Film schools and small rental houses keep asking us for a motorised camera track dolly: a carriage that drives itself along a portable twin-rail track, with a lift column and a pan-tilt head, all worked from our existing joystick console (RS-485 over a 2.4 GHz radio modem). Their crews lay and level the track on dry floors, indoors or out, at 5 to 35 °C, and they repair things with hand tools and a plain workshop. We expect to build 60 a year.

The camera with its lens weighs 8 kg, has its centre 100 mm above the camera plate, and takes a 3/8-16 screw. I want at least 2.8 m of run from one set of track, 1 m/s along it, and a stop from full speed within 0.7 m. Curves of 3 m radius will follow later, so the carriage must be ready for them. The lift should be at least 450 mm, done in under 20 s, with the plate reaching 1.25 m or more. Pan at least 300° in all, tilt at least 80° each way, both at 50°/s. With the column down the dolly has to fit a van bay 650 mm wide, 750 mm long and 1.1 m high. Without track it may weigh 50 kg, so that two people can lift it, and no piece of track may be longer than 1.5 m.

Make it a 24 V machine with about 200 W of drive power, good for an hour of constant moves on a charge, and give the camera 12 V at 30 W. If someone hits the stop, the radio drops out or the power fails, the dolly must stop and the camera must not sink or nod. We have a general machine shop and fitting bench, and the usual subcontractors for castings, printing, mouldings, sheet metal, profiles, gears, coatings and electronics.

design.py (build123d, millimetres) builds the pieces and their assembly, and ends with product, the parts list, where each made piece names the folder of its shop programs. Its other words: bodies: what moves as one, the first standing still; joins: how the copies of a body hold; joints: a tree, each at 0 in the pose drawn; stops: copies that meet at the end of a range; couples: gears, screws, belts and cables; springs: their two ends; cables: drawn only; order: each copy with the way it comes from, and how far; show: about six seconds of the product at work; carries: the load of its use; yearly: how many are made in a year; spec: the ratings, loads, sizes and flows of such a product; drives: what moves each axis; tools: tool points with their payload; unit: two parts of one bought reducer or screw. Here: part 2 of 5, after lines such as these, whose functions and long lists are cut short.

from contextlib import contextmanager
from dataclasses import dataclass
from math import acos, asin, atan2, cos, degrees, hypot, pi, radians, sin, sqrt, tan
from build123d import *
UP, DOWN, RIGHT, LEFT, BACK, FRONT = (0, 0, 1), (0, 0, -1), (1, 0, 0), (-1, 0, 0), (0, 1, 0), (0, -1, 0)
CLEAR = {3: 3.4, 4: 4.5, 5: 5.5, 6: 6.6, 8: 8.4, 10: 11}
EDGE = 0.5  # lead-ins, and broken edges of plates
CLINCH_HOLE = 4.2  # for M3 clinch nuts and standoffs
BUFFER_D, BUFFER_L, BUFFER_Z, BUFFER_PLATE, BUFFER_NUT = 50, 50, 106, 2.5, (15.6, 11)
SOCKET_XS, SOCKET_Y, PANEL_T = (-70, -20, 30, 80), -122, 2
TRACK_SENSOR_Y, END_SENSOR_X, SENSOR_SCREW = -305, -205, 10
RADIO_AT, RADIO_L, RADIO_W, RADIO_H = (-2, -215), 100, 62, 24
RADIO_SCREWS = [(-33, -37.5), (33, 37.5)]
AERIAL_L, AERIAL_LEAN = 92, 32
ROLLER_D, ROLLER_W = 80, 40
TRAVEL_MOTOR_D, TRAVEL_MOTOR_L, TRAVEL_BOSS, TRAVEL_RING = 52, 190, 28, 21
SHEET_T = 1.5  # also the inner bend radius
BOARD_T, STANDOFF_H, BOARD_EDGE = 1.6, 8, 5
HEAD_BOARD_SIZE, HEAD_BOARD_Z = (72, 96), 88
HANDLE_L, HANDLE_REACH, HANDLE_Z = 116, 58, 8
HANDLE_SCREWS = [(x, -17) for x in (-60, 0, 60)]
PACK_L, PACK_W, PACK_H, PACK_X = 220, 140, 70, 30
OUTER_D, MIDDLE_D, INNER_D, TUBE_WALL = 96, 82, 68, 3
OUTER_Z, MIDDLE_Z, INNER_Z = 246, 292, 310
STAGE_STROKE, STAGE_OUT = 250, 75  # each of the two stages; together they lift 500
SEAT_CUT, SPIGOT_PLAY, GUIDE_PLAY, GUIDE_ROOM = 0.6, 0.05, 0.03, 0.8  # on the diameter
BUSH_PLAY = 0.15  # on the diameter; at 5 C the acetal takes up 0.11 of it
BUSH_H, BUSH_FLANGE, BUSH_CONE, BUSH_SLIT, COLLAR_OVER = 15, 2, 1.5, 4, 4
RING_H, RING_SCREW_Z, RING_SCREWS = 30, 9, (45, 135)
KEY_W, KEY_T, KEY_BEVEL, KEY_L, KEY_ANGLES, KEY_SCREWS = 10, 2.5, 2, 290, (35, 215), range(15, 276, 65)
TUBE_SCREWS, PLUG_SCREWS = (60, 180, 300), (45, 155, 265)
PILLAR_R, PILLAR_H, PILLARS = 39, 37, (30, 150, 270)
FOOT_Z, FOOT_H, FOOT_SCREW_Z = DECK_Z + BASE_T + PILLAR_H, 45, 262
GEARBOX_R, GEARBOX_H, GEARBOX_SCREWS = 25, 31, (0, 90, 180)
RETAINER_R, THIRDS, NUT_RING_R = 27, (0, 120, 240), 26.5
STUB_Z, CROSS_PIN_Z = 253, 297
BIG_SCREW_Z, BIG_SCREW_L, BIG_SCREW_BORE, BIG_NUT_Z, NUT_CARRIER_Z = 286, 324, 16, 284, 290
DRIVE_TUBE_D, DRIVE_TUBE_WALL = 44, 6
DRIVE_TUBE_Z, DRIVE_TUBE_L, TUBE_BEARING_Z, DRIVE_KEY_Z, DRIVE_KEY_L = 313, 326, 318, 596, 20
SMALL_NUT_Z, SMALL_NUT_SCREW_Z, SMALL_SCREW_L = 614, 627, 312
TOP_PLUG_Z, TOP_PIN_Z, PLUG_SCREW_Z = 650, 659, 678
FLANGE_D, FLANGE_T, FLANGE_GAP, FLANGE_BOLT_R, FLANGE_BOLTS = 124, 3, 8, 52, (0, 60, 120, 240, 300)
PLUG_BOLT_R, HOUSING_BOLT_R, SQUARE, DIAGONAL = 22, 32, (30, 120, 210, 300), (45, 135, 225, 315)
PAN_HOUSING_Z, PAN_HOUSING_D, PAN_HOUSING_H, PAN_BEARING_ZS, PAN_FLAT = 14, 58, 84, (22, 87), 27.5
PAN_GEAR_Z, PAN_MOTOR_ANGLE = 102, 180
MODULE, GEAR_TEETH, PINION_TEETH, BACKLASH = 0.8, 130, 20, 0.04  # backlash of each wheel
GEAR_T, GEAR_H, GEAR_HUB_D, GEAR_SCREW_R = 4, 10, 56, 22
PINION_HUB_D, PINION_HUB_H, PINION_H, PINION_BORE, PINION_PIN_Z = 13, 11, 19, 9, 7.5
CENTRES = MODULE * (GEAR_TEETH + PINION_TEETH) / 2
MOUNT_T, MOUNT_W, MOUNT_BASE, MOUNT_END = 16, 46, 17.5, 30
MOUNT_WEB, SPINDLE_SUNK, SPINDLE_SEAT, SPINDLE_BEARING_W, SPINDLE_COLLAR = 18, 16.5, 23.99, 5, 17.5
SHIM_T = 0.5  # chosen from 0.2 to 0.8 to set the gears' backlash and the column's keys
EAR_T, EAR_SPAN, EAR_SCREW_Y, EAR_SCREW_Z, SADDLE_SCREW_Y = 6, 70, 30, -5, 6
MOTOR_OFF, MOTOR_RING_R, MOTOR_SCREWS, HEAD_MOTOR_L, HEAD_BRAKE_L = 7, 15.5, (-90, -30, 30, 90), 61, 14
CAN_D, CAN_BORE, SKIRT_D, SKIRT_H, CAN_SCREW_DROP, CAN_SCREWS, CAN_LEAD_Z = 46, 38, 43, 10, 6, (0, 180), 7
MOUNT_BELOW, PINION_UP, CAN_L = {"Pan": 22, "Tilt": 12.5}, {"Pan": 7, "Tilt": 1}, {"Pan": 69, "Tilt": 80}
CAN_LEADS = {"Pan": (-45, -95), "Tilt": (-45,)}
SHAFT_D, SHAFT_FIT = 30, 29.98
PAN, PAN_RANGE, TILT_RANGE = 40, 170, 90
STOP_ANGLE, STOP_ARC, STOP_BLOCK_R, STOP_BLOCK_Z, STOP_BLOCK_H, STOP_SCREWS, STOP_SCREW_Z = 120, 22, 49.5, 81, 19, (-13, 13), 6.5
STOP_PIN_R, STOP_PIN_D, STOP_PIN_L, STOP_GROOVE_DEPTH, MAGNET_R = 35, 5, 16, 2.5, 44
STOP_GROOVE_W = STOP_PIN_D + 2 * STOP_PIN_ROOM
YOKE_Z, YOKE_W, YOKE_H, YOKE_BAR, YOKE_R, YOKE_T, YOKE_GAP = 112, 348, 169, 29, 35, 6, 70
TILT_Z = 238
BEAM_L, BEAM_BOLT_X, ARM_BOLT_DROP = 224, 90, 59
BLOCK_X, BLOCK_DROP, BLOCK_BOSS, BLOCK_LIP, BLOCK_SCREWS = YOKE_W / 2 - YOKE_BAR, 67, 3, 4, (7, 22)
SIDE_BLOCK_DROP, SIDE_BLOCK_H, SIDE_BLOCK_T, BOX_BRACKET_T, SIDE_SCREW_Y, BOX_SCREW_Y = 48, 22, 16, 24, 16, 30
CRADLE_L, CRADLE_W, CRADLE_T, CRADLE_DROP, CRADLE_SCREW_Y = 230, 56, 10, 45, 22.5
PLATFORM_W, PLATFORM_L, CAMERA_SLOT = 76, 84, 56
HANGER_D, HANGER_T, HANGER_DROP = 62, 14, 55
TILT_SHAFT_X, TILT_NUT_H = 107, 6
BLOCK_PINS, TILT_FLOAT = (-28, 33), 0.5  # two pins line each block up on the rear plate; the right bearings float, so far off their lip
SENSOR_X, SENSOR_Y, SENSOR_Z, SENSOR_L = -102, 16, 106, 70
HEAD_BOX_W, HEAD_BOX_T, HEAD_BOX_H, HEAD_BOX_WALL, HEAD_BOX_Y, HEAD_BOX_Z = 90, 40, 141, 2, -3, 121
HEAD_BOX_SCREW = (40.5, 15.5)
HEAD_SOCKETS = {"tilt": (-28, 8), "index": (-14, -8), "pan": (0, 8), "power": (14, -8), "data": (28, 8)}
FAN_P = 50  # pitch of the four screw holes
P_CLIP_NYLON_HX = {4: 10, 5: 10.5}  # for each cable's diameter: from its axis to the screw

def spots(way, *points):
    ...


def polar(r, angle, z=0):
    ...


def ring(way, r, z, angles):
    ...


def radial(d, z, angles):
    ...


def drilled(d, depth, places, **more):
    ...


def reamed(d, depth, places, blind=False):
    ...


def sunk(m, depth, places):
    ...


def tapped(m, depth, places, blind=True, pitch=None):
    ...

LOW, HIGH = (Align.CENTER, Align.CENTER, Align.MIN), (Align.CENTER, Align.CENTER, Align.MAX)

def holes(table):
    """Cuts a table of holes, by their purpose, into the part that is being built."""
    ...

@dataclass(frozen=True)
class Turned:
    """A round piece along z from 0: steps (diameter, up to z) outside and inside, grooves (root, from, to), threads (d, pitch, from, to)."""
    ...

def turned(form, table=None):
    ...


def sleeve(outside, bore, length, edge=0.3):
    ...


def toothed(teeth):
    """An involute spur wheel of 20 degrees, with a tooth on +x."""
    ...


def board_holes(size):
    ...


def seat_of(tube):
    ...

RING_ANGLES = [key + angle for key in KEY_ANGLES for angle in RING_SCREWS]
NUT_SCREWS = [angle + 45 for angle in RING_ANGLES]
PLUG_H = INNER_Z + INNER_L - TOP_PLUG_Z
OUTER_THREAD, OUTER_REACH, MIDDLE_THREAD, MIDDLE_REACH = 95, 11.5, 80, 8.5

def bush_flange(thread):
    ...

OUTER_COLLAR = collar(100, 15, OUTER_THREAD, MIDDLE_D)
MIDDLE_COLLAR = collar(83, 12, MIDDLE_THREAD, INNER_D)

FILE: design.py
def make_outer_collar():
    return turned(OUTER_COLLAR)


def make_middle_collar():
    return turned(MIDDLE_COLLAR)


def guide_bush(tube, thread, slider):
    """Its flange lies on the tube's mouth, under the collar's cone."""
    flange, bore, top = bush_flange(thread), slider + BUSH_PLAY, BUSH_H + BUSH_FLANGE
    return Turned([(tube - 2 * TUBE_WALL - GUIDE_ROOM, BUSH_H), (flange, top)], [(bore, top)], bevels=[(flange, BUSH_H, 0), (flange, top, BUSH_CONE)])


OUTER_BUSH = guide_bush(OUTER_D, OUTER_THREAD, MIDDLE_D)
MIDDLE_BUSH = guide_bush(MIDDLE_D, MIDDLE_THREAD, INNER_D)


def slit_bush(form):
    with BuildPart() as bush:
        add(turned(form))
        Box(OUTER_D, BUSH_SLIT, form.length, align=(Align.MIN, Align.CENTER, Align.MIN), mode=Mode.SUBTRACT)
    return bush.part


def make_outer_guide_bush():
    return slit_bush(OUTER_BUSH)


def make_middle_guide_bush():
    return slit_bush(MIDDLE_BUSH)


def key_back(tube):
    """From a tube's axis to the back of its keys, which lie on their shims."""
    return sqrt((tube / 2 - TUBE_WALL) ** 2 - (KEY_W / 2) ** 2) - SHIM_T


def ring_d(tube):
    return tube - 2 * TUBE_WALL - GUIDE_ROOM


MIDDLE_RING_HOLES = {"tube": sunk(4, 4, radial(ring_d(OUTER_D), RING_SCREW_Z, RING_SCREWS))}
INNER_RING_HOLES = {"pins": drilled(4, 4, radial(ring_d(MIDDLE_D), RING_SCREW_Z, RING_SCREWS))}


def guide_ring(tube, slider, table):
    """One of two halves round a tube's foot. Their ends run on the bevels of the next tube's two keys, which holds it against rock and twist."""
    apex = key_back(tube) - KEY_T - (KEY_W / 2 - KEY_BEVEL) - GUIDE_PLAY / sqrt(2)
    blunt = KEY_W / 2 - KEY_BEVEL
    with BuildPart() as guide:
        with BuildSketch():
            Circle(ring_d(tube) / 2)
            Circle(slider / 2, mode=Mode.SUBTRACT)
            Polygon((-apex - blunt, blunt), (apex + blunt, blunt), (apex + tube, tube), (-apex - tube, tube), align=None, mode=Mode.INTERSECT)
        extrude(amount=RING_H)
        holes(table)
    return guide.part


def make_middle_guide_ring():
    return guide_ring(OUTER_D, MIDDLE_D, MIDDLE_RING_HOLES)


def make_inner_guide_ring():
    return guide_ring(MIDDLE_D, INNER_D, INNER_RING_HOLES)


GUIDE_KEY_HOLES = {"tube": tapped(3, KEY_T, spots(LEFT, *[(0, 0, z) for z in KEY_SCREWS]), blind=False)}
KEY_SHIM_HOLES = {"screws": drilled(CLEAR[3], SHIM_T, spots(UP, *[(0, z - KEY_L / 2, 0) for z in KEY_SCREWS]))}


def make_guide_key():
    with BuildPart() as key:
        with BuildSketch() as section:
            Rectangle(KEY_T, KEY_W, align=(Align.MAX, Align.CENTER))
            chamfer(section.vertices().group_by(Axis.X)[0], KEY_BEVEL)
        extrude(amount=KEY_L)
        holes(GUIDE_KEY_HOLES)
    return key.part


def make_key_shim():
    return bar(KEY_W, KEY_L, SHIM_T, KEY_SHIM_HOLES)


PILLAR = sleeve(12, CLEAR[6], PILLAR_H)


def make_pillar():
    return turned(PILLAR)


# The bore centres the gear motor and houses the coupling; the seat takes a 6203 bearing.
FOOT_SPIGOT = seat_of(OUTER_D) - SPIGOT_PLAY
COLUMN_FOOT = Turned([(102, OUTER_Z - FOOT_Z), (FOOT_SPIGOT, FOOT_H)], [(34, FOOT_H - 12), (40, FOOT_H)])
COLUMN_FOOT_HOLES = {"pillars": tapped(6, 16, ring(UP, PILLAR_R, 0, PILLARS)),
                     "motor": tapped(4, 11, ring(UP, GEARBOX_R, 0, GEARBOX_SCREWS)),
                     "retainer": tapped(3, 9, ring(DOWN, RETAINER_R, FOOT_H, THIRDS)),
                     "tube": tapped(5, 11, radial(FOOT_SPIGOT, FOOT_SCREW_Z - FOOT_Z, TUBE_SCREWS))}


def make_column_foot():
    return turned(COLUMN_FOOT, COLUMN_FOOT_HOLES)


RETAINER_T = BIG_NUT_Z - FOOT_Z - FOOT_H
RETAINER_HOLES = {"foot": sunk(3, RETAINER_T, ring(DOWN, RETAINER_R, RETAINER_T, THIRDS))}


def make_bearing_retainer():
    with BuildPart() as retainer:
        with BuildSketch():
            Circle(RETAINER_R + 8)
            Circle(17, mode=Mode.SUBTRACT)
        extrude(amount=RETAINER_T)
        holes(RETAINER_HOLES)
    return retainer.part


# From below: the flatted end for the coupling, the 6203's journal with its DIN 471 groove, the thrust collar, the spigot in the hollow screw.
SCREW_STUB = Turned([(9.98, 11), (17.01, 28), (24, 33), (BIG_SCREW_BORE - 0.04, 53)], grooves=[(16.2, 14.9, 16)])
SCREW_STUB_HOLES = {"pin": drilled(5, BIG_SCREW_BORE, radial(BIG_SCREW_BORE, CROSS_PIN_Z - STUB_Z, [0]))}
STUB_FLAT = 4


def make_screw_stub():
    with BuildPart() as stub:
        add(turned(SCREW_STUB, SCREW_STUB_HOLES))
        with Locations((STUB_FLAT, 0, 0)):
            Box(2, 10, SCREW_STUB.outside[0][1], align=(Align.MIN, Align.CENTER, Align.MIN), mode=Mode.SUBTRACT)
    return stub.part


# It closes the middle tube, holds the large nut, and carries the drive tube on a 6808 bearing under an SB 52 snap ring, which has no lugs.
CARRIER_SPIGOT = seat_of(MIDDLE_D) - SPIGOT_PLAY
NUT_CARRIER = Turned([(MIDDLE_D - 0.4, MIDDLE_Z - NUT_CARRIER_Z), (CARRIER_SPIGOT, INNER_Z - NUT_CARRIER_Z), (60, 41)],
                     [(42, 21), (48, 28), (52, 41)], inner_grooves=[(53.2, 35, 36.6)])
NUT_CARRIER_HOLES = {"nut": tapped(4, 12, ring(UP, NUT_RING_R, 0, NUT_SCREWS)),
                     "tube": tapped(4, 11.5, radial(CARRIER_SPIGOT, MIDDLE_Z + RING_SCREW_Z - NUT_CARRIER_Z, RING_ANGLES))}


def make_nut_carrier():
    return turned(NUT_CARRIER, NUT_CARRIER_HOLES)


# The hollow screw's keys run in its slots and turn it; it carries the small nut. The groove takes an SW 40 snap ring.
DRIVE_TUBE = Turned([(40.01, 12), (DRIVE_TUBE_D, DRIVE_TUBE_L)], [(DRIVE_TUBE_D - 2 * DRIVE_TUBE_WALL, DRIVE_TUBE_L)], grooves=[(39, 3.4, 5)])
DRIVE_TUBE_HOLES = {"nut": sunk(4, DRIVE_TUBE_WALL, radial(DRIVE_TUBE_D, SMALL_NUT_SCREW_Z - DRIVE_TUBE_Z, (0, 180)))}
DRIVE_SLOT_W, DRIVE_SLOT_L = 8.2, STAGE_STROKE + DRIVE_KEY_L + 1
DRIVE_SLOT_Z = DRIVE_KEY_Z - DRIVE_TUBE_Z - (STAGE_STROKE - 1) / 2


def make_drive_tube():
    with BuildPart() as tube:
        add(turned(DRIVE_TUBE, DRIVE_TUBE_HOLES))
        with BuildSketch(Plane.YZ), Locations((0, DRIVE_SLOT_Z)):
            SlotOverall(DRIVE_SLOT_L, DRIVE_SLOT_W, rotation=90)
        extrude(amount=INNER_D / 2, both=True, mode=Mode.SUBTRACT)
    return tube.part


# The plug is bonded into its seat over its whole height with retaining compound, and screwed from three sides.
PLUG_D = seat_of(INNER_D) - SPIGOT_PLAY
TOP_PLUG = sleeve(PLUG_D, 10, PLUG_H, 0.2)
TOP_PLUG_HOLES = {"flange": tapped(6, 15, ring(DOWN, PLUG_BOLT_R, PLUG_H, SQUARE)),
                  "tube": tapped(3, 6.5, radial(PLUG_D, PLUG_SCREW_Z - TOP_PLUG_Z, PLUG_SCREWS)),
                  "pin": drilled(4, PLUG_D / 2, radial(PLUG_D, TOP_PIN_Z - TOP_PLUG_Z, KEY_ANGLES))}


def make_top_plug():
    return turned(TOP_PLUG, TOP_PLUG_HOLES)


# ---------------------------------------------------------------- pan unit

FLANGE_RING = drilled(CLEAR[5], FLANGE_T, ring(DOWN, FLANGE_BOLT_R, FLANGE_T, FLANGE_BOLTS))
COLUMN_FLANGE_HOLES = {"ring": FLANGE_RING, "plug": drilled(CLEAR[6], FLANGE_T, ring(DOWN, PLUG_BOLT_R, FLANGE_T, SQUARE))}
HEAD_FLANGE_HOLES = {"ring": FLANGE_RING, "housing": drilled(CLEAR[6], FLANGE_T, ring(UP, HOUSING_BOLT_R, 0, [a + 45 for a in SQUARE]))}


def flange(table):
    with BuildPart() as disc:
        with BuildSketch():
            Circle(FLANGE_D / 2)
            with Locations(polar(CENTRES + MOTOR_OFF, PAN_MOTOR_ANGLE)):
                Circle(CAN_D / 2 + 1, mode=Mode.SUBTRACT)  # room for the pan motor
        extrude(amount=FLANGE_T)
        holes(table)
    return disc.part


def make_column_flange():
    return flange(COLUMN_FLANGE_HOLES)


def make_head_flange():
    return flange(HEAD_FLANGE_HOLES)


# One bore takes both 6906 bearings, between its lip and a DIN 472 ring
SADDLE_Z = PAN_GEAR_Z - MOUNT_BELOW["Pan"] - MOUNT_T / 2 - PAN_HOUSING_Z
PAN_HOUSING = Turned([(79, 24), (PAN_HOUSING_D, PAN_HOUSING_H)], [(47, PAN_HOUSING_H - 2), (42, PAN_HOUSING_H)], grooves=[(57, 24, 47)],
                     inner_grooves=[(49.5, 6.15, 8)])
PAN_HOUSING_HOLES = {"flange": tapped(6, 15, [(hole.at, UP) for hole in HEAD_FLANGE_HOLES["housing"]]),
                     "stop block": tapped(4, 5.5, radial(PAN_HOUSING_D, STOP_BLOCK_Z + STOP_SCREW_Z - PAN_HOUSING_Z,
                                                         [STOP_ANGLE + angle for angle in STOP_SCREWS]), blind=False),
                     "saddle": tapped(4, 5.5, spots(RIGHT, (-PAN_FLAT, -SADDLE_SCREW_Y, SADDLE_Z), (-PAN_FLAT, SADDLE_SCREW_Y, SADDLE_Z)),
                                      blind=False)}
SADDLE_SEAT = MOUNT_T + 0.1


def make_pan_housing():
    with BuildPart() as housing:
        add(turned(PAN_HOUSING))
        with Locations((-PAN_FLAT, 0, SADDLE_Z)):
            Box(5, EAR_SPAN, SADDLE_SEAT, align=(Align.MAX, Align.CENTER, Align.CENTER), mode=Mode.SUBTRACT)
        holes(PAN_HOUSING_HOLES)
    return housing.part


PAN_STOP_HOLES = {"pin": drilled(STOP_PIN_D, STOP_BLOCK_H, spots(DOWN, (STOP_PIN_R, 0, STOP_BLOCK_H))),
                  "switch": tapped(6, STOP_BLOCK_H, spots(DOWN, (MAGNET_R, 0, STOP_BLOCK_H)), blind=False),
                  "housing": sunk(4, STOP_BLOCK_R - PAN_HOUSING_D / 2, radial(2 * STOP_BLOCK_R, STOP_SCREW_Z, STOP_SCREWS))}


def make_pan_stop_block():
    with BuildPart() as block:
        with BuildSketch():
            Circle(STOP_BLOCK_R)
            Circle(PAN_HOUSING_D / 2, mode=Mode.SUBTRACT)
            Polygon((0, 0), polar(2 * STOP_BLOCK_R, -STOP_ARC), polar(2 * STOP_BLOCK_R, STOP_ARC), align=None, mode=Mode.INTERSECT)
        extrude(amount=STOP_BLOCK_H)
        holes(PAN_STOP_HOLES)
    return block.part


PAN_SHAFT = Turned([(35, 5), (SHAFT_FIT, 136.5)], [(20, 136.5)], threads=[(SHAFT_D, 1.5, 120, 136.5)])
PAN_SHAFT_HOLES = {"pin spanner": drilled(3, 4, ring(UP, 13.5, 0, (0, 180)), blind=True)}
PAN_INNER_SLEEVE = sleeve(35, SHAFT_D + 0.1, PAN_BEARING_ZS[1] - PAN_BEARING_ZS[0] - 9)
PAN_OUTER_SLEEVE = sleeve(46.9, 42, PAN_INNER_SLEEVE.length)
PAN_SPACER = sleeve(35, SHAFT_D + 0.1, PAN_GEAR_Z - PAN_BEARING_ZS[1] - 9)


def make_pan_shaft():
    return turned(PAN_SHAFT, PAN_SHAFT_HOLES)


def make_pan_inner_sleeve():
    return turned(PAN_INNER_SLEEVE)


def make_pan_outer_sleeve():
    return turned(PAN_OUTER_SLEEVE)


def make_pan_spacer():
    return turned(PAN_SPACER)


def ring_nut(d, height):
    """M30 x 1.5, with two holes for a pin spanner."""
    return (Turned([(d, height)], [(SHAFT_D, height)], inner_threads=[(SHAFT_D, 1.5, 0, height)]),
            {"pin spanner": drilled(4, 3, ring(DOWN, 24, height, (0, 180)), blind=True)})


PAN_CAP, PAN_CAP_HOLES = ring_nut(65, 9)
TILT_NUT, TILT_NUT_HOLES = ring_nut(HANGER_D, TILT_NUT_H)


def make_pan_cap():
    return turned(PAN_CAP, PAN_CAP_HOLES)


def make_tilt_nut():
    return turned(TILT_NUT, TILT_NUT_HOLES)


GEAR_BLANK = Turned([(MODULE * (GEAR_TEETH + 2), GEAR_T), (GEAR_HUB_D, GEAR_H)], [(SHAFT_D, GEAR_H)], 0)
# One gear serves both axes; only the pan uses its groove and its magnet's hole
GEAR_HOLES = {"hub": sunk(4, GEAR_H, ring(UP, GEAR_SCREW_R, 0, DIAGONAL)), "magnet": drilled(6.1, GEAR_T, ring(UP, MAGNET_R, 0, [STOP_ANGLE]))}


def make_gear():
    swing = PAN_RANGE - degrees((STOP_GROOVE_W - STOP_PIN_D) / 2 / STOP_PIN_R)
    with BuildPart() as gear:
        extrude(toothed(GEAR_TEETH), amount=GEAR_T, dir=UP)
        Cylinder(GEAR_HUB_D / 2, GEAR_H, align=LOW)
        Cylinder(SHAFT_D / 2, GEAR_H, align=LOW, mode=Mode.SUBTRACT)
        with BuildSketch():
            with BuildLine() as way:
                CenterArc((0, 0), STOP_PIN_R, STOP_ANGLE - swing, 2 * swing)
            SlotArc(way.edge(), STOP_GROOVE_W)
        extrude(amount=STOP_GROOVE_DEPTH, dir=UP, mode=Mode.SUBTRACT)
        holes(GEAR_HOLES)
    return gear.part


PINION_BLANK = Turned([(PINION_HUB_D, PINION_HUB_H), (MODULE * (PINION_TEETH + 2), PINION_H)], [(PINION_BORE, PINION_H)], 0)
PINION_HOLES = {"pin": drilled(3, PINION_HUB_D, radial(PINION_HUB_D, PINION_PIN_Z, [0]))}


def make_pinion():
    with BuildPart() as pinion:
        Cylinder(PINION_HUB_D / 2, PINION_H, align=LOW)
        extrude(Pos(Z=PINION_HUB_H) * toothed(PINION_TEETH), amount=PINION_H - PINION_HUB_H, dir=UP)
        Cylinder(PINION_BORE / 2, PINION_H, align=LOW, mode=Mode.SUBTRACT)
        holes(PINION_HOLES)
    return pinion.part


def spindle(axis):
    """From below: two journals with the set screw's collar between them, the neck, the pinion's press seat. It is bored for the motor's D shaft."""
    shoulder = SPINDLE_SUNK + PINION_UP[axis]
    return (Turned([(15.01, SPINDLE_BEARING_W), (SPINDLE_COLLAR, SPINDLE_SUNK - SPINDLE_BEARING_W), (15.01, SPINDLE_SUNK), (11, shoulder),
                    (PINION_BORE + 0.02, shoulder + PINION_H)], edge=0.3),
            {"motor": drilled(6, 20, spots(UP, (0, 0, 0)), blind=True, ream=True, recess=(12.5, 5)),
             "set screw": tapped(4, 6.2, radial(SPINDLE_COLLAR, SPINDLE_SUNK / 2, [-90]), blind=False),
             "pin": drilled(3, PINION_BORE, radial(PINION_BORE + 0.02, shoulder + PINION_PIN_Z, [0]))})


PAN_SPINDLE, PAN_SPINDLE_HOLES = spindle("Pan")
TILT_SPINDLE, TILT_SPINDLE_HOLES = spindle("Tilt")


def make_pan_spindle():
    return turned(PAN_SPINDLE, PAN_SPINDLE_HOLES)


def make_tilt_spindle():
    return turned(TILT_SPINDLE, TILT_SPINDLE_HOLES)


# The mount's origin is on the pinion's axis, in its top face; x points away from the gear.
MOTOR_SPOTS = [(MOTOR_OFF + x, y, z) for (x, y, z), _ in ring(DOWN, MOTOR_RING_R, 0, MOTOR_SCREWS)]
SKIRT_SPOTS = [((MOTOR_OFF + x, y, z), way) for (x, y, z), way in radial(SKIRT_D, -MOUNT_T - CAN_SCREW_DROP, CAN_SCREWS)]
MOTOR_MOUNT_HOLES = {"lip": drilled(20, MOUNT_WEB, spots(DOWN, (0, 0, 0))),
                     "bearings": reamed(SPINDLE_SEAT, SPINDLE_SUNK, spots(DOWN, (0, 0, 0)), blind=True),
                     "motor": drilled(CLEAR[3], MOUNT_WEB, spots(DOWN, *MOTOR_SPOTS)),
                     "pocket": drilled(CAN_BORE, MOUNT_T + SKIRT_H - MOUNT_WEB, spots(UP, (MOTOR_OFF, 0, -MOUNT_T - SKIRT_H)), blind=True),
                     "hexagon key": drilled(4.5, (MOUNT_W - SPINDLE_SEAT) / 2, spots(BACK, (0, -MOUNT_W / 2, -SPINDLE_SUNK / 2))),
                     "can": tapped(3, (SKIRT_D - CAN_BORE) / 2, SKIRT_SPOTS, blind=False),
                     "ears": drilled(CLEAR[4], EAR_T, spots(RIGHT, *[(-MOUNT_BASE, y, EAR_SCREW_Z) for y in (-EAR_SCREW_Y, EAR_SCREW_Y)]))}


def make_motor_mount():
    with BuildPart() as mount:
        with BuildSketch() as outline:
            with Locations((-MOUNT_BASE, 0)):
                Rectangle(MOUNT_BASE + MOUNT_END, MOUNT_W, align=(Align.MIN, Align.CENTER))
                Rectangle(EAR_T, EAR_SPAN, align=(Align.MIN, Align.CENTER))
            fillet([v for v in outline.vertices() if abs(v.Y) < MOUNT_W / 2 + 1 and v.X > -MOUNT_BASE + 1], 3.5)
        extrude(amount=-MOUNT_T)
        with Locations((MOTOR_OFF, 0, -MOUNT_T)):
            Cylinder((SKIRT_D - SPIGOT_PLAY) / 2, SKIRT_H, align=HIGH)
        holes(MOTOR_MOUNT_HOLES)
    return mount.part


def motor_can(axis):
    """It slips over the mount's skirt."""
    length = CAN_L[axis]
    return (Turned([(CAN_D, length)], [(0, 2), (CAN_BORE, length - SKIRT_H - 0.5), (SKIRT_D, length)], 0.3, bevels=[(CAN_D, 0, 0.8)]),
            {"lead": drilled(5, (CAN_D - CAN_BORE) / 2, radial(CAN_D, CAN_LEAD_Z, CAN_LEADS[axis])),
             "mount": drilled(CLEAR[3], (CAN_D - SKIRT_D) / 2, radial(CAN_D, length - CAN_SCREW_DROP, CAN_SCREWS))})


PAN_CAN, PAN_CAN_HOLES = motor_can("Pan")
TILT_CAN, TILT_CAN_HOLES = motor_can("Tilt")


def make_pan_motor_can():
    return turned(PAN_CAN, PAN_CAN_HOLES)


def make_tilt_motor_can():
    return turned(TILT_CAN, TILT_CAN_HOLES)


MESH_SHIM_HOLES = {"ears": drilled(5, SHIM_T, spots(UP, *[(x, MOUNT_T / 2 + EAR_SCREW_Z, 0) for x in (-EAR_SCREW_Y, EAR_SCREW_Y)]))}


def make_mesh_shim():
    return bar(EAR_SPAN, MOUNT_T, SHIM_T, MESH_SHIM_HOLES)


SADDLE_T = CENTRES - MOUNT_BASE - SHIM_T - PAN_FLAT
PAN_SADDLE_HOLES = {"housing": drilled(CLEAR[4], SADDLE_T, spots(DOWN, (-SADDLE_SCREW_Y, 0, SADDLE_T), (SADDLE_SCREW_Y, 0, SADDLE_T)),
                                       recess=(8, 6.5)),
                    "mount": tapped(4, SADDLE_T, spots(DOWN, *[(x, MOUNT_T / 2 + EAR_SCREW_Z, SADDLE_T) for x in (-EAR_SCREW_Y, EAR_SCREW_Y)]),
                                    blind=False)}


def bar(length, width, height, table):
    with BuildPart() as block:
        with BuildSketch():
            RectangleRounded(length, width, 1)
        extrude(amount=height)
        holes(table)
    return block.part


def make_pan_saddle():
    return bar(EAR_SPAN, MOUNT_T, SADDLE_T, PAN_SADDLE_HOLES)


# ---------------------------------------------------------------- yoke and cradle

TILT_UP = TILT_Z - YOKE_Z
TILT_GEAR_X = CRADLE_L / 2 + HANGER_T + GEAR_H
TILT_MOUNT_X = TILT_GEAR_X + MOUNT_BELOW["Tilt"]
TILT_PINION_Y = YOKE_GAP / 2 + YOKE_T + SHIM_T + MOUNT_BASE
TILT_PINION_DROP = sqrt(CENTRES**2 - TILT_PINION_Y**2)
YOKE_BOLTS = drilled(CLEAR[8], YOKE_T, spots(DOWN, *[(s * x, y, YOKE_T) for s in (-1, 1)
                                                     for x, y in [(BEAM_BOLT_X, YOKE_BAR / 2), (BLOCK_X + YOKE_BAR / 2, TILT_UP - ARM_BOLT_DROP)]]))
BLOCK_SPOTS = spots(DOWN, *[(s * (BLOCK_X + x), TILT_UP, YOKE_T) for s in (-1, 1) for x in BLOCK_SCREWS])
FRONT_PLATE_HOLES = {"bolts": YOKE_BOLTS, "blocks": drilled(CLEAR[4], YOKE_T, BLOCK_SPOTS)}
REAR_PLATE_HOLES = {"bolts": YOKE_BOLTS, "blocks": sunk(4, YOKE_T, BLOCK_SPOTS),
                    "pins": reamed(4, YOKE_T, spots(DOWN, *[(s * (BLOCK_X + YOKE_BAR / 2), TILT_UP + y, YOKE_T)
                                                            for s in (-1, 1) for y in BLOCK_PINS])),
                    "motor": tapped(4, YOKE_T, spots(DOWN, *[(TILT_MOUNT_X - EAR_SCREW_Z, TILT_UP - TILT_PINION_DROP + y, YOKE_T)
                                                             for y in (-EAR_SCREW_Y, EAR_SCREW_Y)]), blind=False)}


def yoke_blank(table):
    x, low = (YOKE_W - YOKE_BAR) / 2, YOKE_BAR / 2
    with BuildPart() as plate:
        with BuildSketch():
            with BuildLine():
                FilletPolyline((-x, YOKE_H), (-x, low), (x, low), (x, YOKE_H), radius=YOKE_R + YOKE_BAR / 2)
            trace(line_width=YOKE_BAR)
        extrude(amount=YOKE_T, dir=UP)
        holes(table)
    return plate.part


def yoke_plate(table):
    with BuildPart() as plate:
        add(yoke_blank(table))
        chamfer([edge for face in plate.faces().filter_by(Plane.XY) for edge in face.outer_wire().edges()], EDGE)
    return plate.part


def make_front_yoke_plate():
    return yoke_plate(FRONT_PLATE_HOLES)


def make_rear_yoke_plate():
    return yoke_plate(REAR_PLATE_HOLES)


BEAM_POCKET_X, BEAM_POCKET, BEAM_POCKET_DEPTH = 57, (46, 56, 8), 24
# The camera's supply comes in at the beam's left end, under a clip in the pocket, to a 5.5 x 2.1 socket that is sunk in the top
CAMERA_LEAD_Z, BEAM_CLIP_X, OUTLET_AT = 5, -53, (-57, 17)
YOKE_BEAM_HOLES = {"shaft": reamed(SHAFT_D, YOKE_BAR, spots(UP, (0, 0, 0))),
                   "gear": tapped(4, 12, ring(UP, GEAR_SCREW_R, 0, DIAGONAL)),
                   "sensors": drilled(12.5, YOKE_BAR, spots(UP, (SENSOR_X, -SENSOR_Y, 0), (SENSOR_X, SENSOR_Y, 0))),
                   "bolts": drilled(CLEAR[8], YOKE_GAP, spots(BACK, *[(x, -YOKE_GAP / 2, YOKE_BAR / 2) for x in (-BEAM_BOLT_X, BEAM_BOLT_X)])),
                   "lead": drilled(5, (BEAM_L - BEAM_POCKET[0]) / 2 - BEAM_POCKET_X, spots(RIGHT, (-BEAM_L / 2, 0, CAMERA_LEAD_Z))),
                   "clip": tapped(4, YOKE_BAR - BEAM_POCKET_DEPTH, spots(DOWN, (BEAM_CLIP_X, -P_CLIP_NYLON_HX[4], YOKE_BAR)), blind=False),
                   "outlet": drilled(8.2, YOKE_BAR - BEAM_POCKET_DEPTH, spots(DOWN, (*OUTLET_AT, YOKE_BAR)), recess=(11, 2))}


def make_yoke_beam():
    with BuildPart() as beam:
        add(bar(BEAM_L, YOKE_GAP, YOKE_BAR, YOKE_BEAM_HOLES))
        with BuildSketch(), GridLocations(2 * BEAM_POCKET_X, 0, 2, 1):
            RectangleRounded(*BEAM_POCKET)
        extrude(amount=BEAM_POCKET_DEPTH, mode=Mode.SUBTRACT)
    return beam.part


# Built about the tilt axis, z outward. One bore takes two 6906 bearings; in the left block a DIN 472 ring holds them against the lip.
BLOCK_GROOVE = (49.5, BLOCK_LIP + 18, 1.85)
PIVOT_BLOCK_HOLES = {"lip": drilled(42, YOKE_BAR + BLOCK_BOSS, spots(DOWN, (0, 0, YOKE_BAR))),
                     "seat": reamed(47, YOKE_BAR - BLOCK_LIP, spots(DOWN, (0, 0, YOKE_BAR)), blind=True),
                     "side block": tapped(5, 12, spots(DOWN, *[(x, -SIDE_BLOCK_DROP, YOKE_BAR) for x in (-SIDE_SCREW_Y, SIDE_SCREW_Y)])),
                     "bolt": drilled(CLEAR[8], YOKE_GAP, spots(LEFT, (YOKE_GAP / 2, -ARM_BOLT_DROP, YOKE_BAR / 2))),
                     "pins": reamed(4, 8.5, [((s * YOKE_GAP / 2, y, YOKE_BAR / 2), (-s, 0, 0)) for s in (-1, 1) for y in BLOCK_PINS], blind=True),
                     "plates": tapped(4, 7.5, [((s * YOKE_GAP / 2, 0, z), (-s, 0, 0)) for s in (-1, 1) for z in BLOCK_SCREWS])}


def make_pivot_block():
    groove_d, groove_z, groove_w = BLOCK_GROOVE
    with BuildPart() as block:
        with BuildSketch(), Locations((0, -BLOCK_DROP)):
            RectangleRounded(YOKE_GAP, BLOCK_DROP + YOKE_H - TILT_UP, 1, align=(Align.CENTER, Align.MIN))
        extrude(amount=YOKE_BAR)
        Cylinder(GEAR_HUB_D / 2, BLOCK_BOSS, align=HIGH)
        holes(PIVOT_BLOCK_HOLES)
        with Locations((0, 0, groove_z)):
            Cylinder(groove_d / 2, groove_w, align=LOW, mode=Mode.SUBTRACT)
    return block.part

TILT_SHAFT = Turned([(SHAFT_FIT, 60), (35, 63), (38, 74), (50, 80)], [(20, 80)], threads=[(SHAFT_D, 1.5, 0, 11)])
TILT_SHAFT_HOLES = {"pin spanner": drilled(4, 3, ring(DOWN, 18, TILT_SHAFT.length, (0, 180)), blind=True)}
GEAR_SPACER = Turned([(40, 8), (35, BLOCK_X + BLOCK_LIP - TILT_GEAR_X)], [(SHAFT_D + 0.1, BLOCK_X + BLOCK_LIP - TILT_GEAR_X)], 0.3)
TILT_HUB_L = GEAR_SPACER.length + GEAR_H + TILT_FLOAT
TILT_HUB = Turned([(GEAR_HUB_D, 12), (35, TILT_HUB_L)], [(SHAFT_D + 0.1, TILT_HUB_L)], 0.3)


def make_tilt_shaft():
    return turned(TILT_SHAFT, TILT_SHAFT_HOLES)


def make_gear_spacer():
    return turned(GEAR_SPACER)


def make_tilt_hub():
    return turned(TILT_HUB)


HANGER_HOLES = {"shaft": reamed(SHAFT_D, HANGER_T, spots(DOWN, (0, 0, HANGER_T))),
                "gear": tapped(4, HANGER_T, ring(DOWN, GEAR_SCREW_R, HANGER_T, DIAGONAL), blind=False),
                "dowel": reamed(4, HANGER_T, spots(DOWN, (0, -CRADLE_DROP, HANGER_T))),
                "cradle": drilled(CLEAR[5], HANGER_T, spots(DOWN, *[(x, -CRADLE_DROP, HANGER_T) for x in (-CRADLE_SCREW_Y, CRADLE_SCREW_Y)]),
                                  recess=(10, 5.5))}


def make_hanger():
    with BuildPart() as hanger:
        with BuildSketch() as outline:
            Rectangle(HANGER_D, HANGER_DROP, align=(Align.CENTER, Align.MAX))
            fillet(outline.vertices().group_by(Axis.Y)[0], 1)
            Circle(HANGER_D / 2)
        extrude(amount=HANGER_T)
        holes(HANGER_HOLES)
    return hanger.part


# The slot lets the camera slide until it balances. Its 3/8-16 UNC screw is captive: it only comes out by unscrewing through the tapped end.
CAMERA_THREAD, CAMERA_PITCH = 9.525, 1.588
CAMERA_NECK, CAMERA_RECESS, CAMERA_RECESS_DEPTH = 6.5, 10.5, 7
CRADLE_POCKET_X, CRADLE_POCKET, CRADLE_POCKET_DEPTH = 20, (18, 68, 4), 5
CRADLE_HOLES = {"hangers": tapped(5, 13, [((s * CRADLE_L / 2, y, 0), (-s, 0, 0)) for s in (-1, 1) for y in (-CRADLE_SCREW_Y, CRADLE_SCREW_Y)]),
                "dowels": reamed(4, 8, [((s * CRADLE_L / 2, 0, 0), (-s, 0, 0)) for s in (-1, 1)], blind=True),
                "keyhole": tapped(CAMERA_THREAD, CRADLE_T, spots(DOWN, (0, CAMERA_SLOT / 2, CRADLE_T / 2)), blind=False, pitch=CAMERA_PITCH),
                "accessory": tapped(5, CRADLE_T, spots(DOWN, (SENSOR_X, -SENSOR_Y, CRADLE_T / 2), (SENSOR_X, SENSOR_Y, CRADLE_T / 2)), blind=False)}


def make_cradle():
    with BuildPart() as cradle:
        with BuildSketch() as outline:
            Rectangle(CRADLE_L, CRADLE_W)
            Rectangle(PLATFORM_W, PLATFORM_L)
            fillet([v for v in outline.vertices() if abs(v.X) < PLATFORM_W], 6.5)
        extrude(amount=CRADLE_T / 2, both=True)
        for width, depth in [(CAMERA_RECESS, CAMERA_RECESS_DEPTH), (CAMERA_NECK, CRADLE_T)]:
            with BuildSketch(Plane.XY.offset(CRADLE_T / 2)):
                SlotCenterToCenter(CAMERA_SLOT, width, rotation=90)
            extrude(amount=-depth, mode=Mode.SUBTRACT)
        with BuildSketch(Plane.XY.offset(-CRADLE_T / 2)), GridLocations(2 * CRADLE_POCKET_X, 0, 2, 1):
            RectangleRounded(*CRADLE_POCKET)
        extrude(amount=CRADLE_POCKET_DEPTH, mode=Mode.SUBTRACT)
        holes(CRADLE_HOLES)
    return cradle.part


def side_screws(thickness):
    return drilled(CLEAR[5], thickness, spots(DOWN, (-SIDE_SCREW_Y, 0, thickness), (SIDE_SCREW_Y, 0, thickness)), recess=(10, thickness - 10))


YOKE_DEPTH = YOKE_GAP + 2 * YOKE_T
SIDE_BLOCK_HOLES = {"block": side_screws(SIDE_BLOCK_T), "accessory": tapped(6, 12, spots(RIGHT, (-YOKE_DEPTH / 2, 0, SIDE_BLOCK_T / 2)))}
BOX_BRACKET_HOLES = {"block": side_screws(BOX_BRACKET_T),
                     "box": tapped(4, 12, spots(DOWN, (-BOX_SCREW_Y, 0, BOX_BRACKET_T), (BOX_SCREW_Y, 0, BOX_BRACKET_T)))}


def make_side_block():
    return bar(YOKE_DEPTH, SIDE_BLOCK_H, SIDE_BLOCK_T, SIDE_BLOCK_HOLES)


def make_box_bracket():
    return bar(YOKE_DEPTH, SIDE_BLOCK_H, BOX_BRACKET_T, BOX_BRACKET_HOLES)


SHELL_ENDS = tapped(3, 8, [((s * HEAD_BOX_SCREW[0], HEAD_BOX_SCREW[1], z), way) for s in (-1, 1) for z, way in [(0, UP), (HEAD_BOX_H, DOWN)]])
HEAD_BOX_LID_HOLES = {"ends": SHELL_ENDS}
HEAD_BOX_HOLES = {"ends": SHELL_ENDS,
                  "bracket": drilled(CLEAR[4], HEAD_BOX_WALL, spots(FRONT, *[(HEAD_BOX_Y + x, HEAD_BOX_T / 2, TILT_Z - SIDE_BLOCK_DROP - HEAD_BOX_Z)
                          for x in (-BOX_SCREW_Y, BOX_SCREW_Y)])),
                  "standoffs": drilled(CLINCH_HOLE, HEAD_BOX_WALL,
                                       spots(FRONT, *[(x, HEAD_BOX_T / 2, HEAD_BOARD_Z + z) for x, z in board_holes(HEAD_BOARD_SIZE)]))}


def half_shell(table):
    """Half of the head box: an extruded channel with a screw boss in each corner."""
    with BuildPart() as shell:
        with BuildSketch() as section:
            RectangleRounded(HEAD_BOX_W, HEAD_BOX_T, 3)
            RectangleRounded(HEAD_BOX_W - 2 * HEAD_BOX_WALL, HEAD_BOX_T - 15, 1, mode=Mode.SUBTRACT)
            RectangleRounded(HEAD_BOX_W - 15, HEAD_BOX_T - 2 * HEAD_BOX_WALL, 1, mode=Mode.SUBTRACT)
            Rectangle(HEAD_BOX_W, HEAD_BOX_T, align=(Align.CENTER, Align.MAX), mode=Mode.SUBTRACT)
            fillet(section.vertices().group_by(Axis.Y)[0], 0.5)
        extrude(amount=HEAD_BOX_H)
        holes(table)
    return shell.part


def make_head_box():
    return half_shell(HEAD_BOX_HOLES)


def make_head_box_lid():
    return half_shell(HEAD_BOX_LID_HOLES)


HEAD_BOX_TOP_HOLES = {"corners": drilled(CLEAR[3], PANEL_T, spots(DOWN, *[(x * HEAD_BOX_SCREW[0], y * HEAD_BOX_SCREW[1], PANEL_T) for x in (-1, 1)
        for y in (-1, 1)]))}
SOCKET_PANEL_HOLES = {**HEAD_BOX_TOP_HOLES, "sockets": drilled(16.2, PANEL_T, spots(UP, *[(x, -y, 0)
        for x, y in HEAD_SOCKETS.values()]))}  # GX16 panel holes


def end_plate(table):
    with BuildPart() as plate:
        with BuildSketch():
            RectangleRounded(HEAD_BOX_W, HEAD_BOX_T, 3)
        extrude(amount=PANEL_T)
        holes(table)
    return plate.part


def make_head_box_top():
    return end_plate(HEAD_BOX_TOP_HOLES)


def make_socket_panel():
    return end_plate(SOCKET_PANEL_HOLES)


# ---------------------------------------------------------------- standard parts

SCREW_KINDS = {"Cap screw": "ISO4762", "Button screw": "ISO7380", "Countersunk screw": "ISO10642", "Hexagon bolt": "ISO4017", "Set screw": "ISO4026"}
CAP_HEAD = {3: 5.5, 4: 7, 5: 8.5, 6: 10, 8: 13, 10: 16}
BUTTON_HEAD = {3: 5.7, 4: 7.6, 5: 9.5, 6: 10.5}
FLATS = {4: 7, 5: 8, 6: 10, 8: 13, 10: 16}


def hexagon(flats, z=0):
    with BuildSketch(Plane.XY.offset(z)) as shape:
        RegularPolygon(flats / 2, 6, major_radius=False)
    return shape.sketch


def make_cap_screw(m, length):
    with BuildPart() as screw:
        add(turned(Turned([(CAP_HEAD[m], m)], edge=m / 12)))
        Cylinder(m / 2, length, align=HIGH)
        extrude(hexagon({3: 2.5, 8: 6, 10: 8}.get(m, m - 1), m), amount=-0.55 * m, mode=Mode.SUBTRACT)
    return screw.part


def make_button_screw(m, length):
    r, h = BUTTON_HEAD[m] / 2, 0.55 * m
    with BuildPart() as screw:
        with BuildSketch(Plane.XZ):
            with BuildLine():
                Polyline((0.4 * m, h), (0, h), (0, -length), (m / 2, -length), (m / 2, 0), (r, 0), (r, 0.15 * h))
                RadiusArc((r, 0.15 * h), (0.4 * m, h), -1.2 * r)
            make_face()
        revolve(axis=Axis.Z)
        extrude(hexagon({3: 2, 4: 2.5, 5: 3, 6: 4}[m], h), amount=-0.33 * m, mode=Mode.SUBTRACT)
    return screw.part


def make_countersunk_screw(m, length):
    with BuildPart() as screw:
        Cone(m / 2, 1.12 * m, 0.62 * m, align=HIGH)
        Cylinder(m / 2, length, align=HIGH)
        extrude(hexagon({3: 2, 4: 2.5, 5: 3, 6: 4}[m]), amount=-0.44 * m, mode=Mode.SUBTRACT)
    return screw.part


def make_hexagon_bolt(m, length):
    with BuildPart() as bolt:
        extrude(hexagon(FLATS[m]), amount=2 * m / 3)
        Cylinder(m / 2, length, align=HIGH)
    return bolt.part


def make_set_screw(m, length):
    with BuildPart() as screw:
        Cylinder(m / 2, length, align=HIGH)
        extrude(hexagon(m / 2), amount=-m / 2, mode=Mode.SUBTRACT)
    return screw.part


def make_nut(m, flats, height, collar_h=0):
    with BuildPart() as nut:
        extrude(hexagon(flats), amount=height)
        add(turned(Turned([(1.16 * flats, height)], edge=min(0.07 * flats, height / 3))), mode=Mode.INTERSECT)
        if collar_h:
            with Locations((0, 0, height)):
                Cone(0.47 * flats, 0.4 * flats, collar_h, align=LOW)
        Cylinder(m / 2, height + collar_h, align=LOW, mode=Mode.SUBTRACT)
    return nut.part


def make_ring(outside, bore, width, edge=0.0):
    """A washer, or one ring of a bearing."""
    return turned(sleeve(outside, bore, width, edge))


def make_circlip(outside, bore, thickness):
    with BuildPart() as clip:
        with BuildSketch(Plane.XZ), Locations((bore / 2, 0)):
            Rectangle((outside - bore) / 2, thickness, align=Align.MIN)
        revolve(axis=Axis.Z, revolution_arc=330)
    return clip.part


def make_spring_pin(d, length):  # without its slot
    return turned(sleeve(d + 0.04, 0.6 * d, length, d / 20))


def make_clinch_standoff():
    return make_ring(CLINCH_HOLE, 3, STANDOFF_H)


def stack(start, *steps, bore=0, edge=0.0):
    """A round bought part: steps (diameter, up to z) from a start height."""
    with BuildPart() as piece:
        with Locations((0, 0, start)):
            add(turned(Turned([(d, z - start) for d, z in steps], [(bore, steps[-1][1] - start)], edge)))
    return piece.part


def make_clinch_nut():
    return stack(-0.9, (CLINCH_HOLE, 0), (6.3, 1.5), bore=3)


def flatted(d, over_flat, start, end, flat_from):
    """A motor's D shaft, its flat toward +x."""
    with BuildPart() as shaft:
        add(stack(start, (d - 0.02, end), edge=0.3))
        with Locations((over_flat - d / 2, 0, flat_from)):
            Box(d, d, end, align=(Align.MIN, Align.CENTER, Align.MIN), mode=Mode.SUBTRACT)
    return shaft.part


def make_shoulder_screw():
    with BuildPart() as screw:
        add(stack(-13, (8, 0), (9.97, 16.2), (16, 23.2)))
        extrude(hexagon(5, 23.2), amount=-4, mode=Mode.SUBTRACT)
    return screw.part


def make_buffer_plate():
    """Steel, with a closed M10 bush; the rubber is bonded between two."""
    return turned(Turned([(BUFFER_D - 0.6, BUFFER_PLATE), BUFFER_NUT], [(10, 10), (0, BUFFER_NUT[1])], 0))


def make_buffer():
    with BuildPart() as rubber:
        add(stack(BUFFER_PLATE, (BUFFER_D, BUFFER_L - BUFFER_PLATE)))
        with Locations((0, 0, 0), (0, 0, BUFFER_L)):
            Cylinder(BUFFER_NUT[0] / 2, 2 * BUFFER_NUT[1], mode=Mode.SUBTRACT)
    return rubber.part


def make_grommet(panel, lead):
    return stack(-panel - 1.5, (10, -panel), (8, 0), (10, 1.5), bore=lead)


def make_can_grommet():
    return stack(-5.5, (6, -4.3), (5, 0), (7, 1.5), bore=2.5)


# ---------------------------------------------------------------- bought units

TRAVEL_MOTOR_HOLES = {"face": tapped(4, 10, ring(DOWN, TRAVEL_RING, 0, DIAGONAL)), "shaft": drilled(12.05, 24, spots(DOWN, (0, 0, 4)), blind=True)}


def make_travel_motor():
    with BuildPart() as motor:
        add(stack(-TRAVEL_MOTOR_L, (40, -170), (46, -140), (TRAVEL_MOTOR_D - 1, -48), (TRAVEL_MOTOR_D, 0), (TRAVEL_BOSS - 0.05, 4), edge=EDGE))
        holes(TRAVEL_MOTOR_HOLES)
    return motor.part


def make_travel_motor_shaft():
    return flatted(12, 11, -20, 45, 8)


ROLLER_HUB_HOLES = {"set screw": tapped(4, 7, radial(24, -3.5, [0]), blind=False)}


def make_roller_hub():
    with BuildPart() as hub:
        add(stack(-9, (24, 0), (60, ROLLER_W), bore=12))
        holes(ROLLER_HUB_HOLES)
    return hub.part


def make_roller_tread():
    return make_ring(ROLLER_D, 60, ROLLER_W, 1)


LIFT_MOTOR_HOLES = {"foot": drilled(CLEAR[4], GEARBOX_H, ring(UP, GEARBOX_R, -GEARBOX_H, GEARBOX_SCREWS)),
                    "shaft": drilled(10.05, 28, spots(DOWN, (0, 0, 3)), blind=True)}
WORM_AT, LIFT_MOTOR_END = (0, -22, -10), 140


def make_lift_motor():
    with BuildPart() as motor:
        add(stack(-GEARBOX_H, (60, 0), (33.95, 3), edge=EDGE))
        with Locations(Location(WORM_AT, (0, 90, 0))):
            add(stack(-24, (19, 53), (50, LIFT_MOTOR_END - 10), (36, LIFT_MOTOR_END), edge=1))
        holes(LIFT_MOTOR_HOLES)
    return motor.part


def make_lift_motor_shaft():
    return flatted(10, 9, -25, 15, 4)


def make_coupling():
    with BuildPart() as coupling:
        add(turned(Turned([(25, 24)], [(10, 24)], grooves=[(24, 8, 16)])))
        with Locations((STUB_FLAT, 0, 0)):
            Box(2, 8, 24, align=(Align.MIN, Align.CENTER, Align.MIN))
    return coupling.part


# The two-start thread has a root of 26.5, which leaves a wall of 5. It ends under the top 30, so that the keys sit in solid pockets.
KEY_SEAT_R = 12
BIG_SCREW_HOLES = {"pin": drilled(5, 30, radial(30, CROSS_PIN_Z - BIG_SCREW_Z, [0])),
                   "keys": tapped(3, KEY_SEAT_R - BIG_SCREW_BORE / 2, radial(2 * KEY_SEAT_R, DRIVE_KEY_Z - BIG_SCREW_Z, (0, 180)), blind=False)}


def make_hollow_screw():
    with BuildPart() as screw:
        add(turned(sleeve(30, BIG_SCREW_BORE, BIG_SCREW_L, EDGE), BIG_SCREW_HOLES))
        with BuildSketch(Plane.YZ.offset(KEY_SEAT_R), Plane.YZ.offset(-KEY_SEAT_R - 4)), Locations((0, DRIVE_KEY_Z - BIG_SCREW_Z)):
            SlotOverall(DRIVE_KEY_L, 8, rotation=90)
        extrude(amount=4, mode=Mode.SUBTRACT)
    return screw.part


DRIVE_KEY_HOLES = {"screw": drilled(CLEAR[3], 7, spots(DOWN, (0, 0, 7)), recess=(6, 2.8))}


def make_drive_key():
    with BuildPart() as key:
        with BuildSketch():
            SlotOverall(DRIVE_KEY_L, 8)
        extrude(amount=7)
        holes(DRIVE_KEY_HOLES)
    return key.part


BIG_NUT_HOLES = {"carrier": sunk(4, 6, ring(UP, NUT_RING_R, 0, NUT_SCREWS))}
SMALL_NUT_HOLES = {"tube": tapped(4, 7, radial(31.9, SMALL_NUT_SCREW_Z - SMALL_NUT_Z, (0, 180)))}
SMALL_SCREW_Z = SMALL_NUT_Z - STAGE_STROKE
SMALL_SCREW_HOLES = {"pin": drilled(4, 10, radial(10, TOP_PIN_Z - SMALL_SCREW_Z, KEY_ANGLES[:1])), "stop": tapped(5, 12, spots(UP, (0, 0, 0)))}


def make_large_nut():
    return turned(Turned([(66, NUT_CARRIER_Z - BIG_NUT_Z), (41.9, 27)], [(30, 27)]), BIG_NUT_HOLES)


def make_small_nut():
    return turned(Turned([(31.9, 25), (44, 30)], [(14, 30)], 0.2), SMALL_NUT_HOLES)


def make_inner_screw():
    return turned(Turned([(14, TOP_PLUG_Z - SMALL_SCREW_Z), (9.96, SMALL_SCREW_L)], edge=0.3), SMALL_SCREW_HOLES)


HEAD_MOTOR_HOLES = {"face": tapped(3, 5, spots(DOWN, *MOTOR_SPOTS)), "shaft": drilled(6.05, 18, spots(DOWN, (0, 0, 6)), blind=True)}


def make_head_motor(brake_l):
    with BuildPart() as motor:
        with Locations((MOTOR_OFF, 0, 0)):
            add(stack(-HEAD_MOTOR_L - brake_l, (30, -54), (34.5, -24), (37, 0), edge=EDGE))
        Cylinder(11.95 / 2, 6, align=LOW)
        holes(HEAD_MOTOR_HOLES)
    return motor.part


def make_head_motor_shaft():
    return flatted(6, 5.5, -12, 21, 7)


# Each circuit has its own number of pins, so that no plug goes into the socket of another
PINS = {"radio": 3, "data": 3, "index": 5, "head": 6, "power": 6, "pan": 7, "battery": 8, "tilt": 9, "lift": 10}


def contacts(pins):
    round_about = pins - (pins > 6)
    return [polar(4.2, 90 + 360 * (k + 0.5) / round_about, 1) for k in range(round_about)] + [(0, 0, 1)] * (pins > 6)


def gx_shell(pins, *behind):
    """The keyed mouth of a GX16 socket, from the panel's back at z = 0."""
    with BuildPart() as socket:
        add(stack(*behind, (19, 0), (16, 11.5)))
        with BuildSketch(Plane.XY.offset(1)):
            Circle(6.6)
            with Locations((0, 6.6)):
                Rectangle(1.4, 2, mode=Mode.SUBTRACT)
        extrude(amount=11, mode=Mode.SUBTRACT)
        with Locations(*contacts(pins)):
            Cylinder(0.75, 7, align=LOW)
    return socket.part


def make_panel_socket(pins):
    return gx_shell(pins, -12, (10, -7.5), (16, -2.5))


def make_line_socket():
    return gx_shell(PINS["head"], -38, (13, -31), (11, -28), (14, -18), (17, -2.5))


PLUG_L = 40  # from the panel's back to the cable clamp's end


def make_plug(pins):
    with BuildPart() as plug:
        add(stack(1, (12.9, 11.5), (17, 15), (15, 28), (13, 31), (11, PLUG_L), edge=0.4))
        with Locations((0, 0, 4.5)):
            add(make_ring(19, 16, 8.6, 0.4))
        with Locations((0, 6.5, 1)):
            Box(1.7, 2.2, 10.5, align=LOW, mode=Mode.SUBTRACT)
        with Locations(*contacts(pins)):
            Cylinder(0.8, 8, align=LOW, mode=Mode.SUBTRACT)
        with Locations((0, 0, PLUG_L - 3.5)):
            Box(17, 4, 5)
            with GridLocations(13, 0, 2, 1):
                Cylinder(1.7, 8, rotation=(90, 0, 0))
    return plug.part


RADIO_HOLES = {"deck": drilled(CLEAR[3], SHEET_T, spots(DOWN, *[(x, y, SHEET_T) for x, y in RADIO_SCREWS]))}
AERIAL_AT, TERMINAL_AT = (-RADIO_L / 2, -17, 14), (RADIO_L / 2, 17, 11)


def make_radio():
    with BuildPart() as radio:
        with BuildSketch(Plane.YZ) as section:
            Rectangle(RADIO_W, RADIO_H, align=(Align.CENTER, Align.MIN))
            fillet(section.vertices().group_by(Axis.Y)[-1], 2)
            Rectangle(RADIO_W + 24, SHEET_T, align=(Align.CENTER, Align.MIN))
            with Locations((0, RADIO_H / 2)), GridLocations(RADIO_W, 4, 2, 4):
                Rectangle(1.2, 1.5, mode=Mode.SUBTRACT)
        extrude(amount=RADIO_L / 2, both=True)
        with BuildSketch(Plane.YZ.offset(RADIO_L / 2)), Locations((-13, 13)):  # DE-9 socket
            Trapezoid(18, 9, 80, rotation=180)
            with GridLocations(25, 0, 2, 1):
                RegularPolygon(2.7, 6)
        extrude(amount=5)
        with Locations(Location(AERIAL_AT, (0, -90, 0))):  # SMA socket
            Cylinder(6.35 / 2, 8, align=LOW)
        holes(RADIO_HOLES)
    return radio.part


def make_radio_terminal():
    with BuildPart() as terminal:
        Box(10, 18, 11, align=(Align.MIN, Align.CENTER, Align.CENTER))
        with Locations((10, 0, 0)), GridLocations(0, 3.8, 1, 4):
            Box(3, 2.6, 4, mode=Mode.SUBTRACT)
    return terminal.part


def make_aerial():
    with BuildPart() as aerial:
        with Locations(Rot(Y=-90)):
            add(turned(Turned([(10, 12), (9, 25)], [(6.35, 8), (0, 25)], 0)))
        with Locations(Location((-25, 0, 0), (0, -AERIAL_LEAN, 0))):
            add(stack(-5, (11, 22), edge=1.5))
            Cone(5, 4.2, AERIAL_L, align=LOW)
        fillet(aerial.edges().filter_by(GeomType.CIRCLE).sort_by(Axis.Z)[-1], 3)
    return aerial.part


SENSOR_SPOTS = spots(UP, *[(0, s * SENSOR_SCREW, -10) for s in (-1, 1)])
TRACK_SENSOR_HOLES = {"deck": tapped(5, 10, SENSOR_SPOTS, blind=False)}
END_SENSOR_HOLES = {"deck": drilled(CLEAR[4], 10, SENSOR_SPOTS)}


def make_track_sensor(table):
    with BuildPart() as sensor:
        with BuildSketch(), Locations((0, 7)):
            RectangleRounded(22, 46, 2)
        extrude(amount=-10)
        holes(table)
    return sensor.part


GUARD_T = 1.6


def make_fan_guard():
    with BuildPart() as guard:
        with BuildSketch():
            for angle in (45, -45):
                Rectangle(FAN_P * sqrt(2), GUARD_T, rotation=angle)
            with GridLocations(FAN_P, FAN_P, 2, 2):
                Circle(4)
                Circle(CLEAR[4] / 2, mode=Mode.SUBTRACT)
        extrude(amount=GUARD_T)
        with Locations((0, 0, GUARD_T + 0.3)):
            for r in (9, 15, 21, 27):
                Torus(r, GUARD_T / 2)
    return guard.part


HANDLE_HOLES = {"lid": drilled(CLEAR[3], SHEET_T, spots(DOWN, *[(x, y, SHEET_T) for x, y in HANDLE_SCREWS]))}


def make_handle_base():
    with BuildPart() as base:
        with BuildSketch(), Locations((0, -8)):
            RectangleRounded(HANDLE_L + 20, 30, 5)
        extrude(amount=SHEET_T)
        with BuildSketch(*[Plane.YZ.offset(x) for x in (-37.5, -12.5, 12.5, 37.5)]):
            Rectangle(12, HANDLE_Z, align=(Align.CENTER, Align.MIN))
            with Locations((0, HANDLE_Z)):
                Circle(6)
                Circle(3.6, mode=Mode.SUBTRACT)
        extrude(amount=11.5, both=True)
        holes(HANDLE_HOLES)
    return base.part


def make_handle_bail():
    with BuildPart() as bail:
        with BuildLine():
            FilletPolyline(*[(x * HANDLE_L / 2, y * HANDLE_REACH) for x, y in [(-1, 0), (1, 0), (1, 1), (-1, 1)]], radius=9, close=True)
        with BuildSketch(Plane.YZ):
            Circle(3.5)
        sweep()
    return bail.part


def make_handle_grip():
    return stack(-42, (2 * HANDLE_Z, 42), bore=7, edge=1)


def make_cell_pack():
    with BuildPart() as pack:
        Box(PACK_L, PACK_W, PACK_H, align=LOW)
        fillet(pack.edges(), 4)
    return pack.part


def make_gland():
    with BuildPart() as gland:
        add(stack(-8, (12, 5.5), (16.7, 22), edge=1))
        extrude(hexagon(15), amount=3.5)
        Cylinder(3.1, 60, mode=Mode.SUBTRACT)
    return gland.part


def make_main_switch():
    return stack(-34, (16, -14), (19, 0), (22, 2), (15, 3.5))


def make_fuse_holder():
    return stack(-34, (10, -10), (12, 0), (15.5, 3), (12, 11))


def make_index_sensor():
    return stack(-6, (6, 0), (12, SENSOR_L - 6))


def make_index_sensor_tip():
    return stack(SENSOR_L - 6, (10.5, SENSOR_L), edge=EDGE)


def make_camera_screw():
    """Drawn home, it stands 5.5 above the platform, for an ISO 1222 tripod socket."""
    with BuildPart() as screw:
        add(stack(-12, (15, -9), (6, 0), (CAMERA_THREAD, 6.5), edge=0.4))
        with Locations((0, 0, -12)):
            Box(15, 1.8, 1.5, align=LOW, mode=Mode.SUBTRACT)
    return screw.part


def make_supply_socket():
    with BuildPart() as socket:
        add(stack(-13, (6.5, -8), (8, 0), (10, 2)))
        add(stack(-7, (5.7, 2), bore=2), mode=Mode.SUBTRACT)
    return socket.part


def make_hall_switch():
    return stack(0, (6, 20), edge=EDGE)
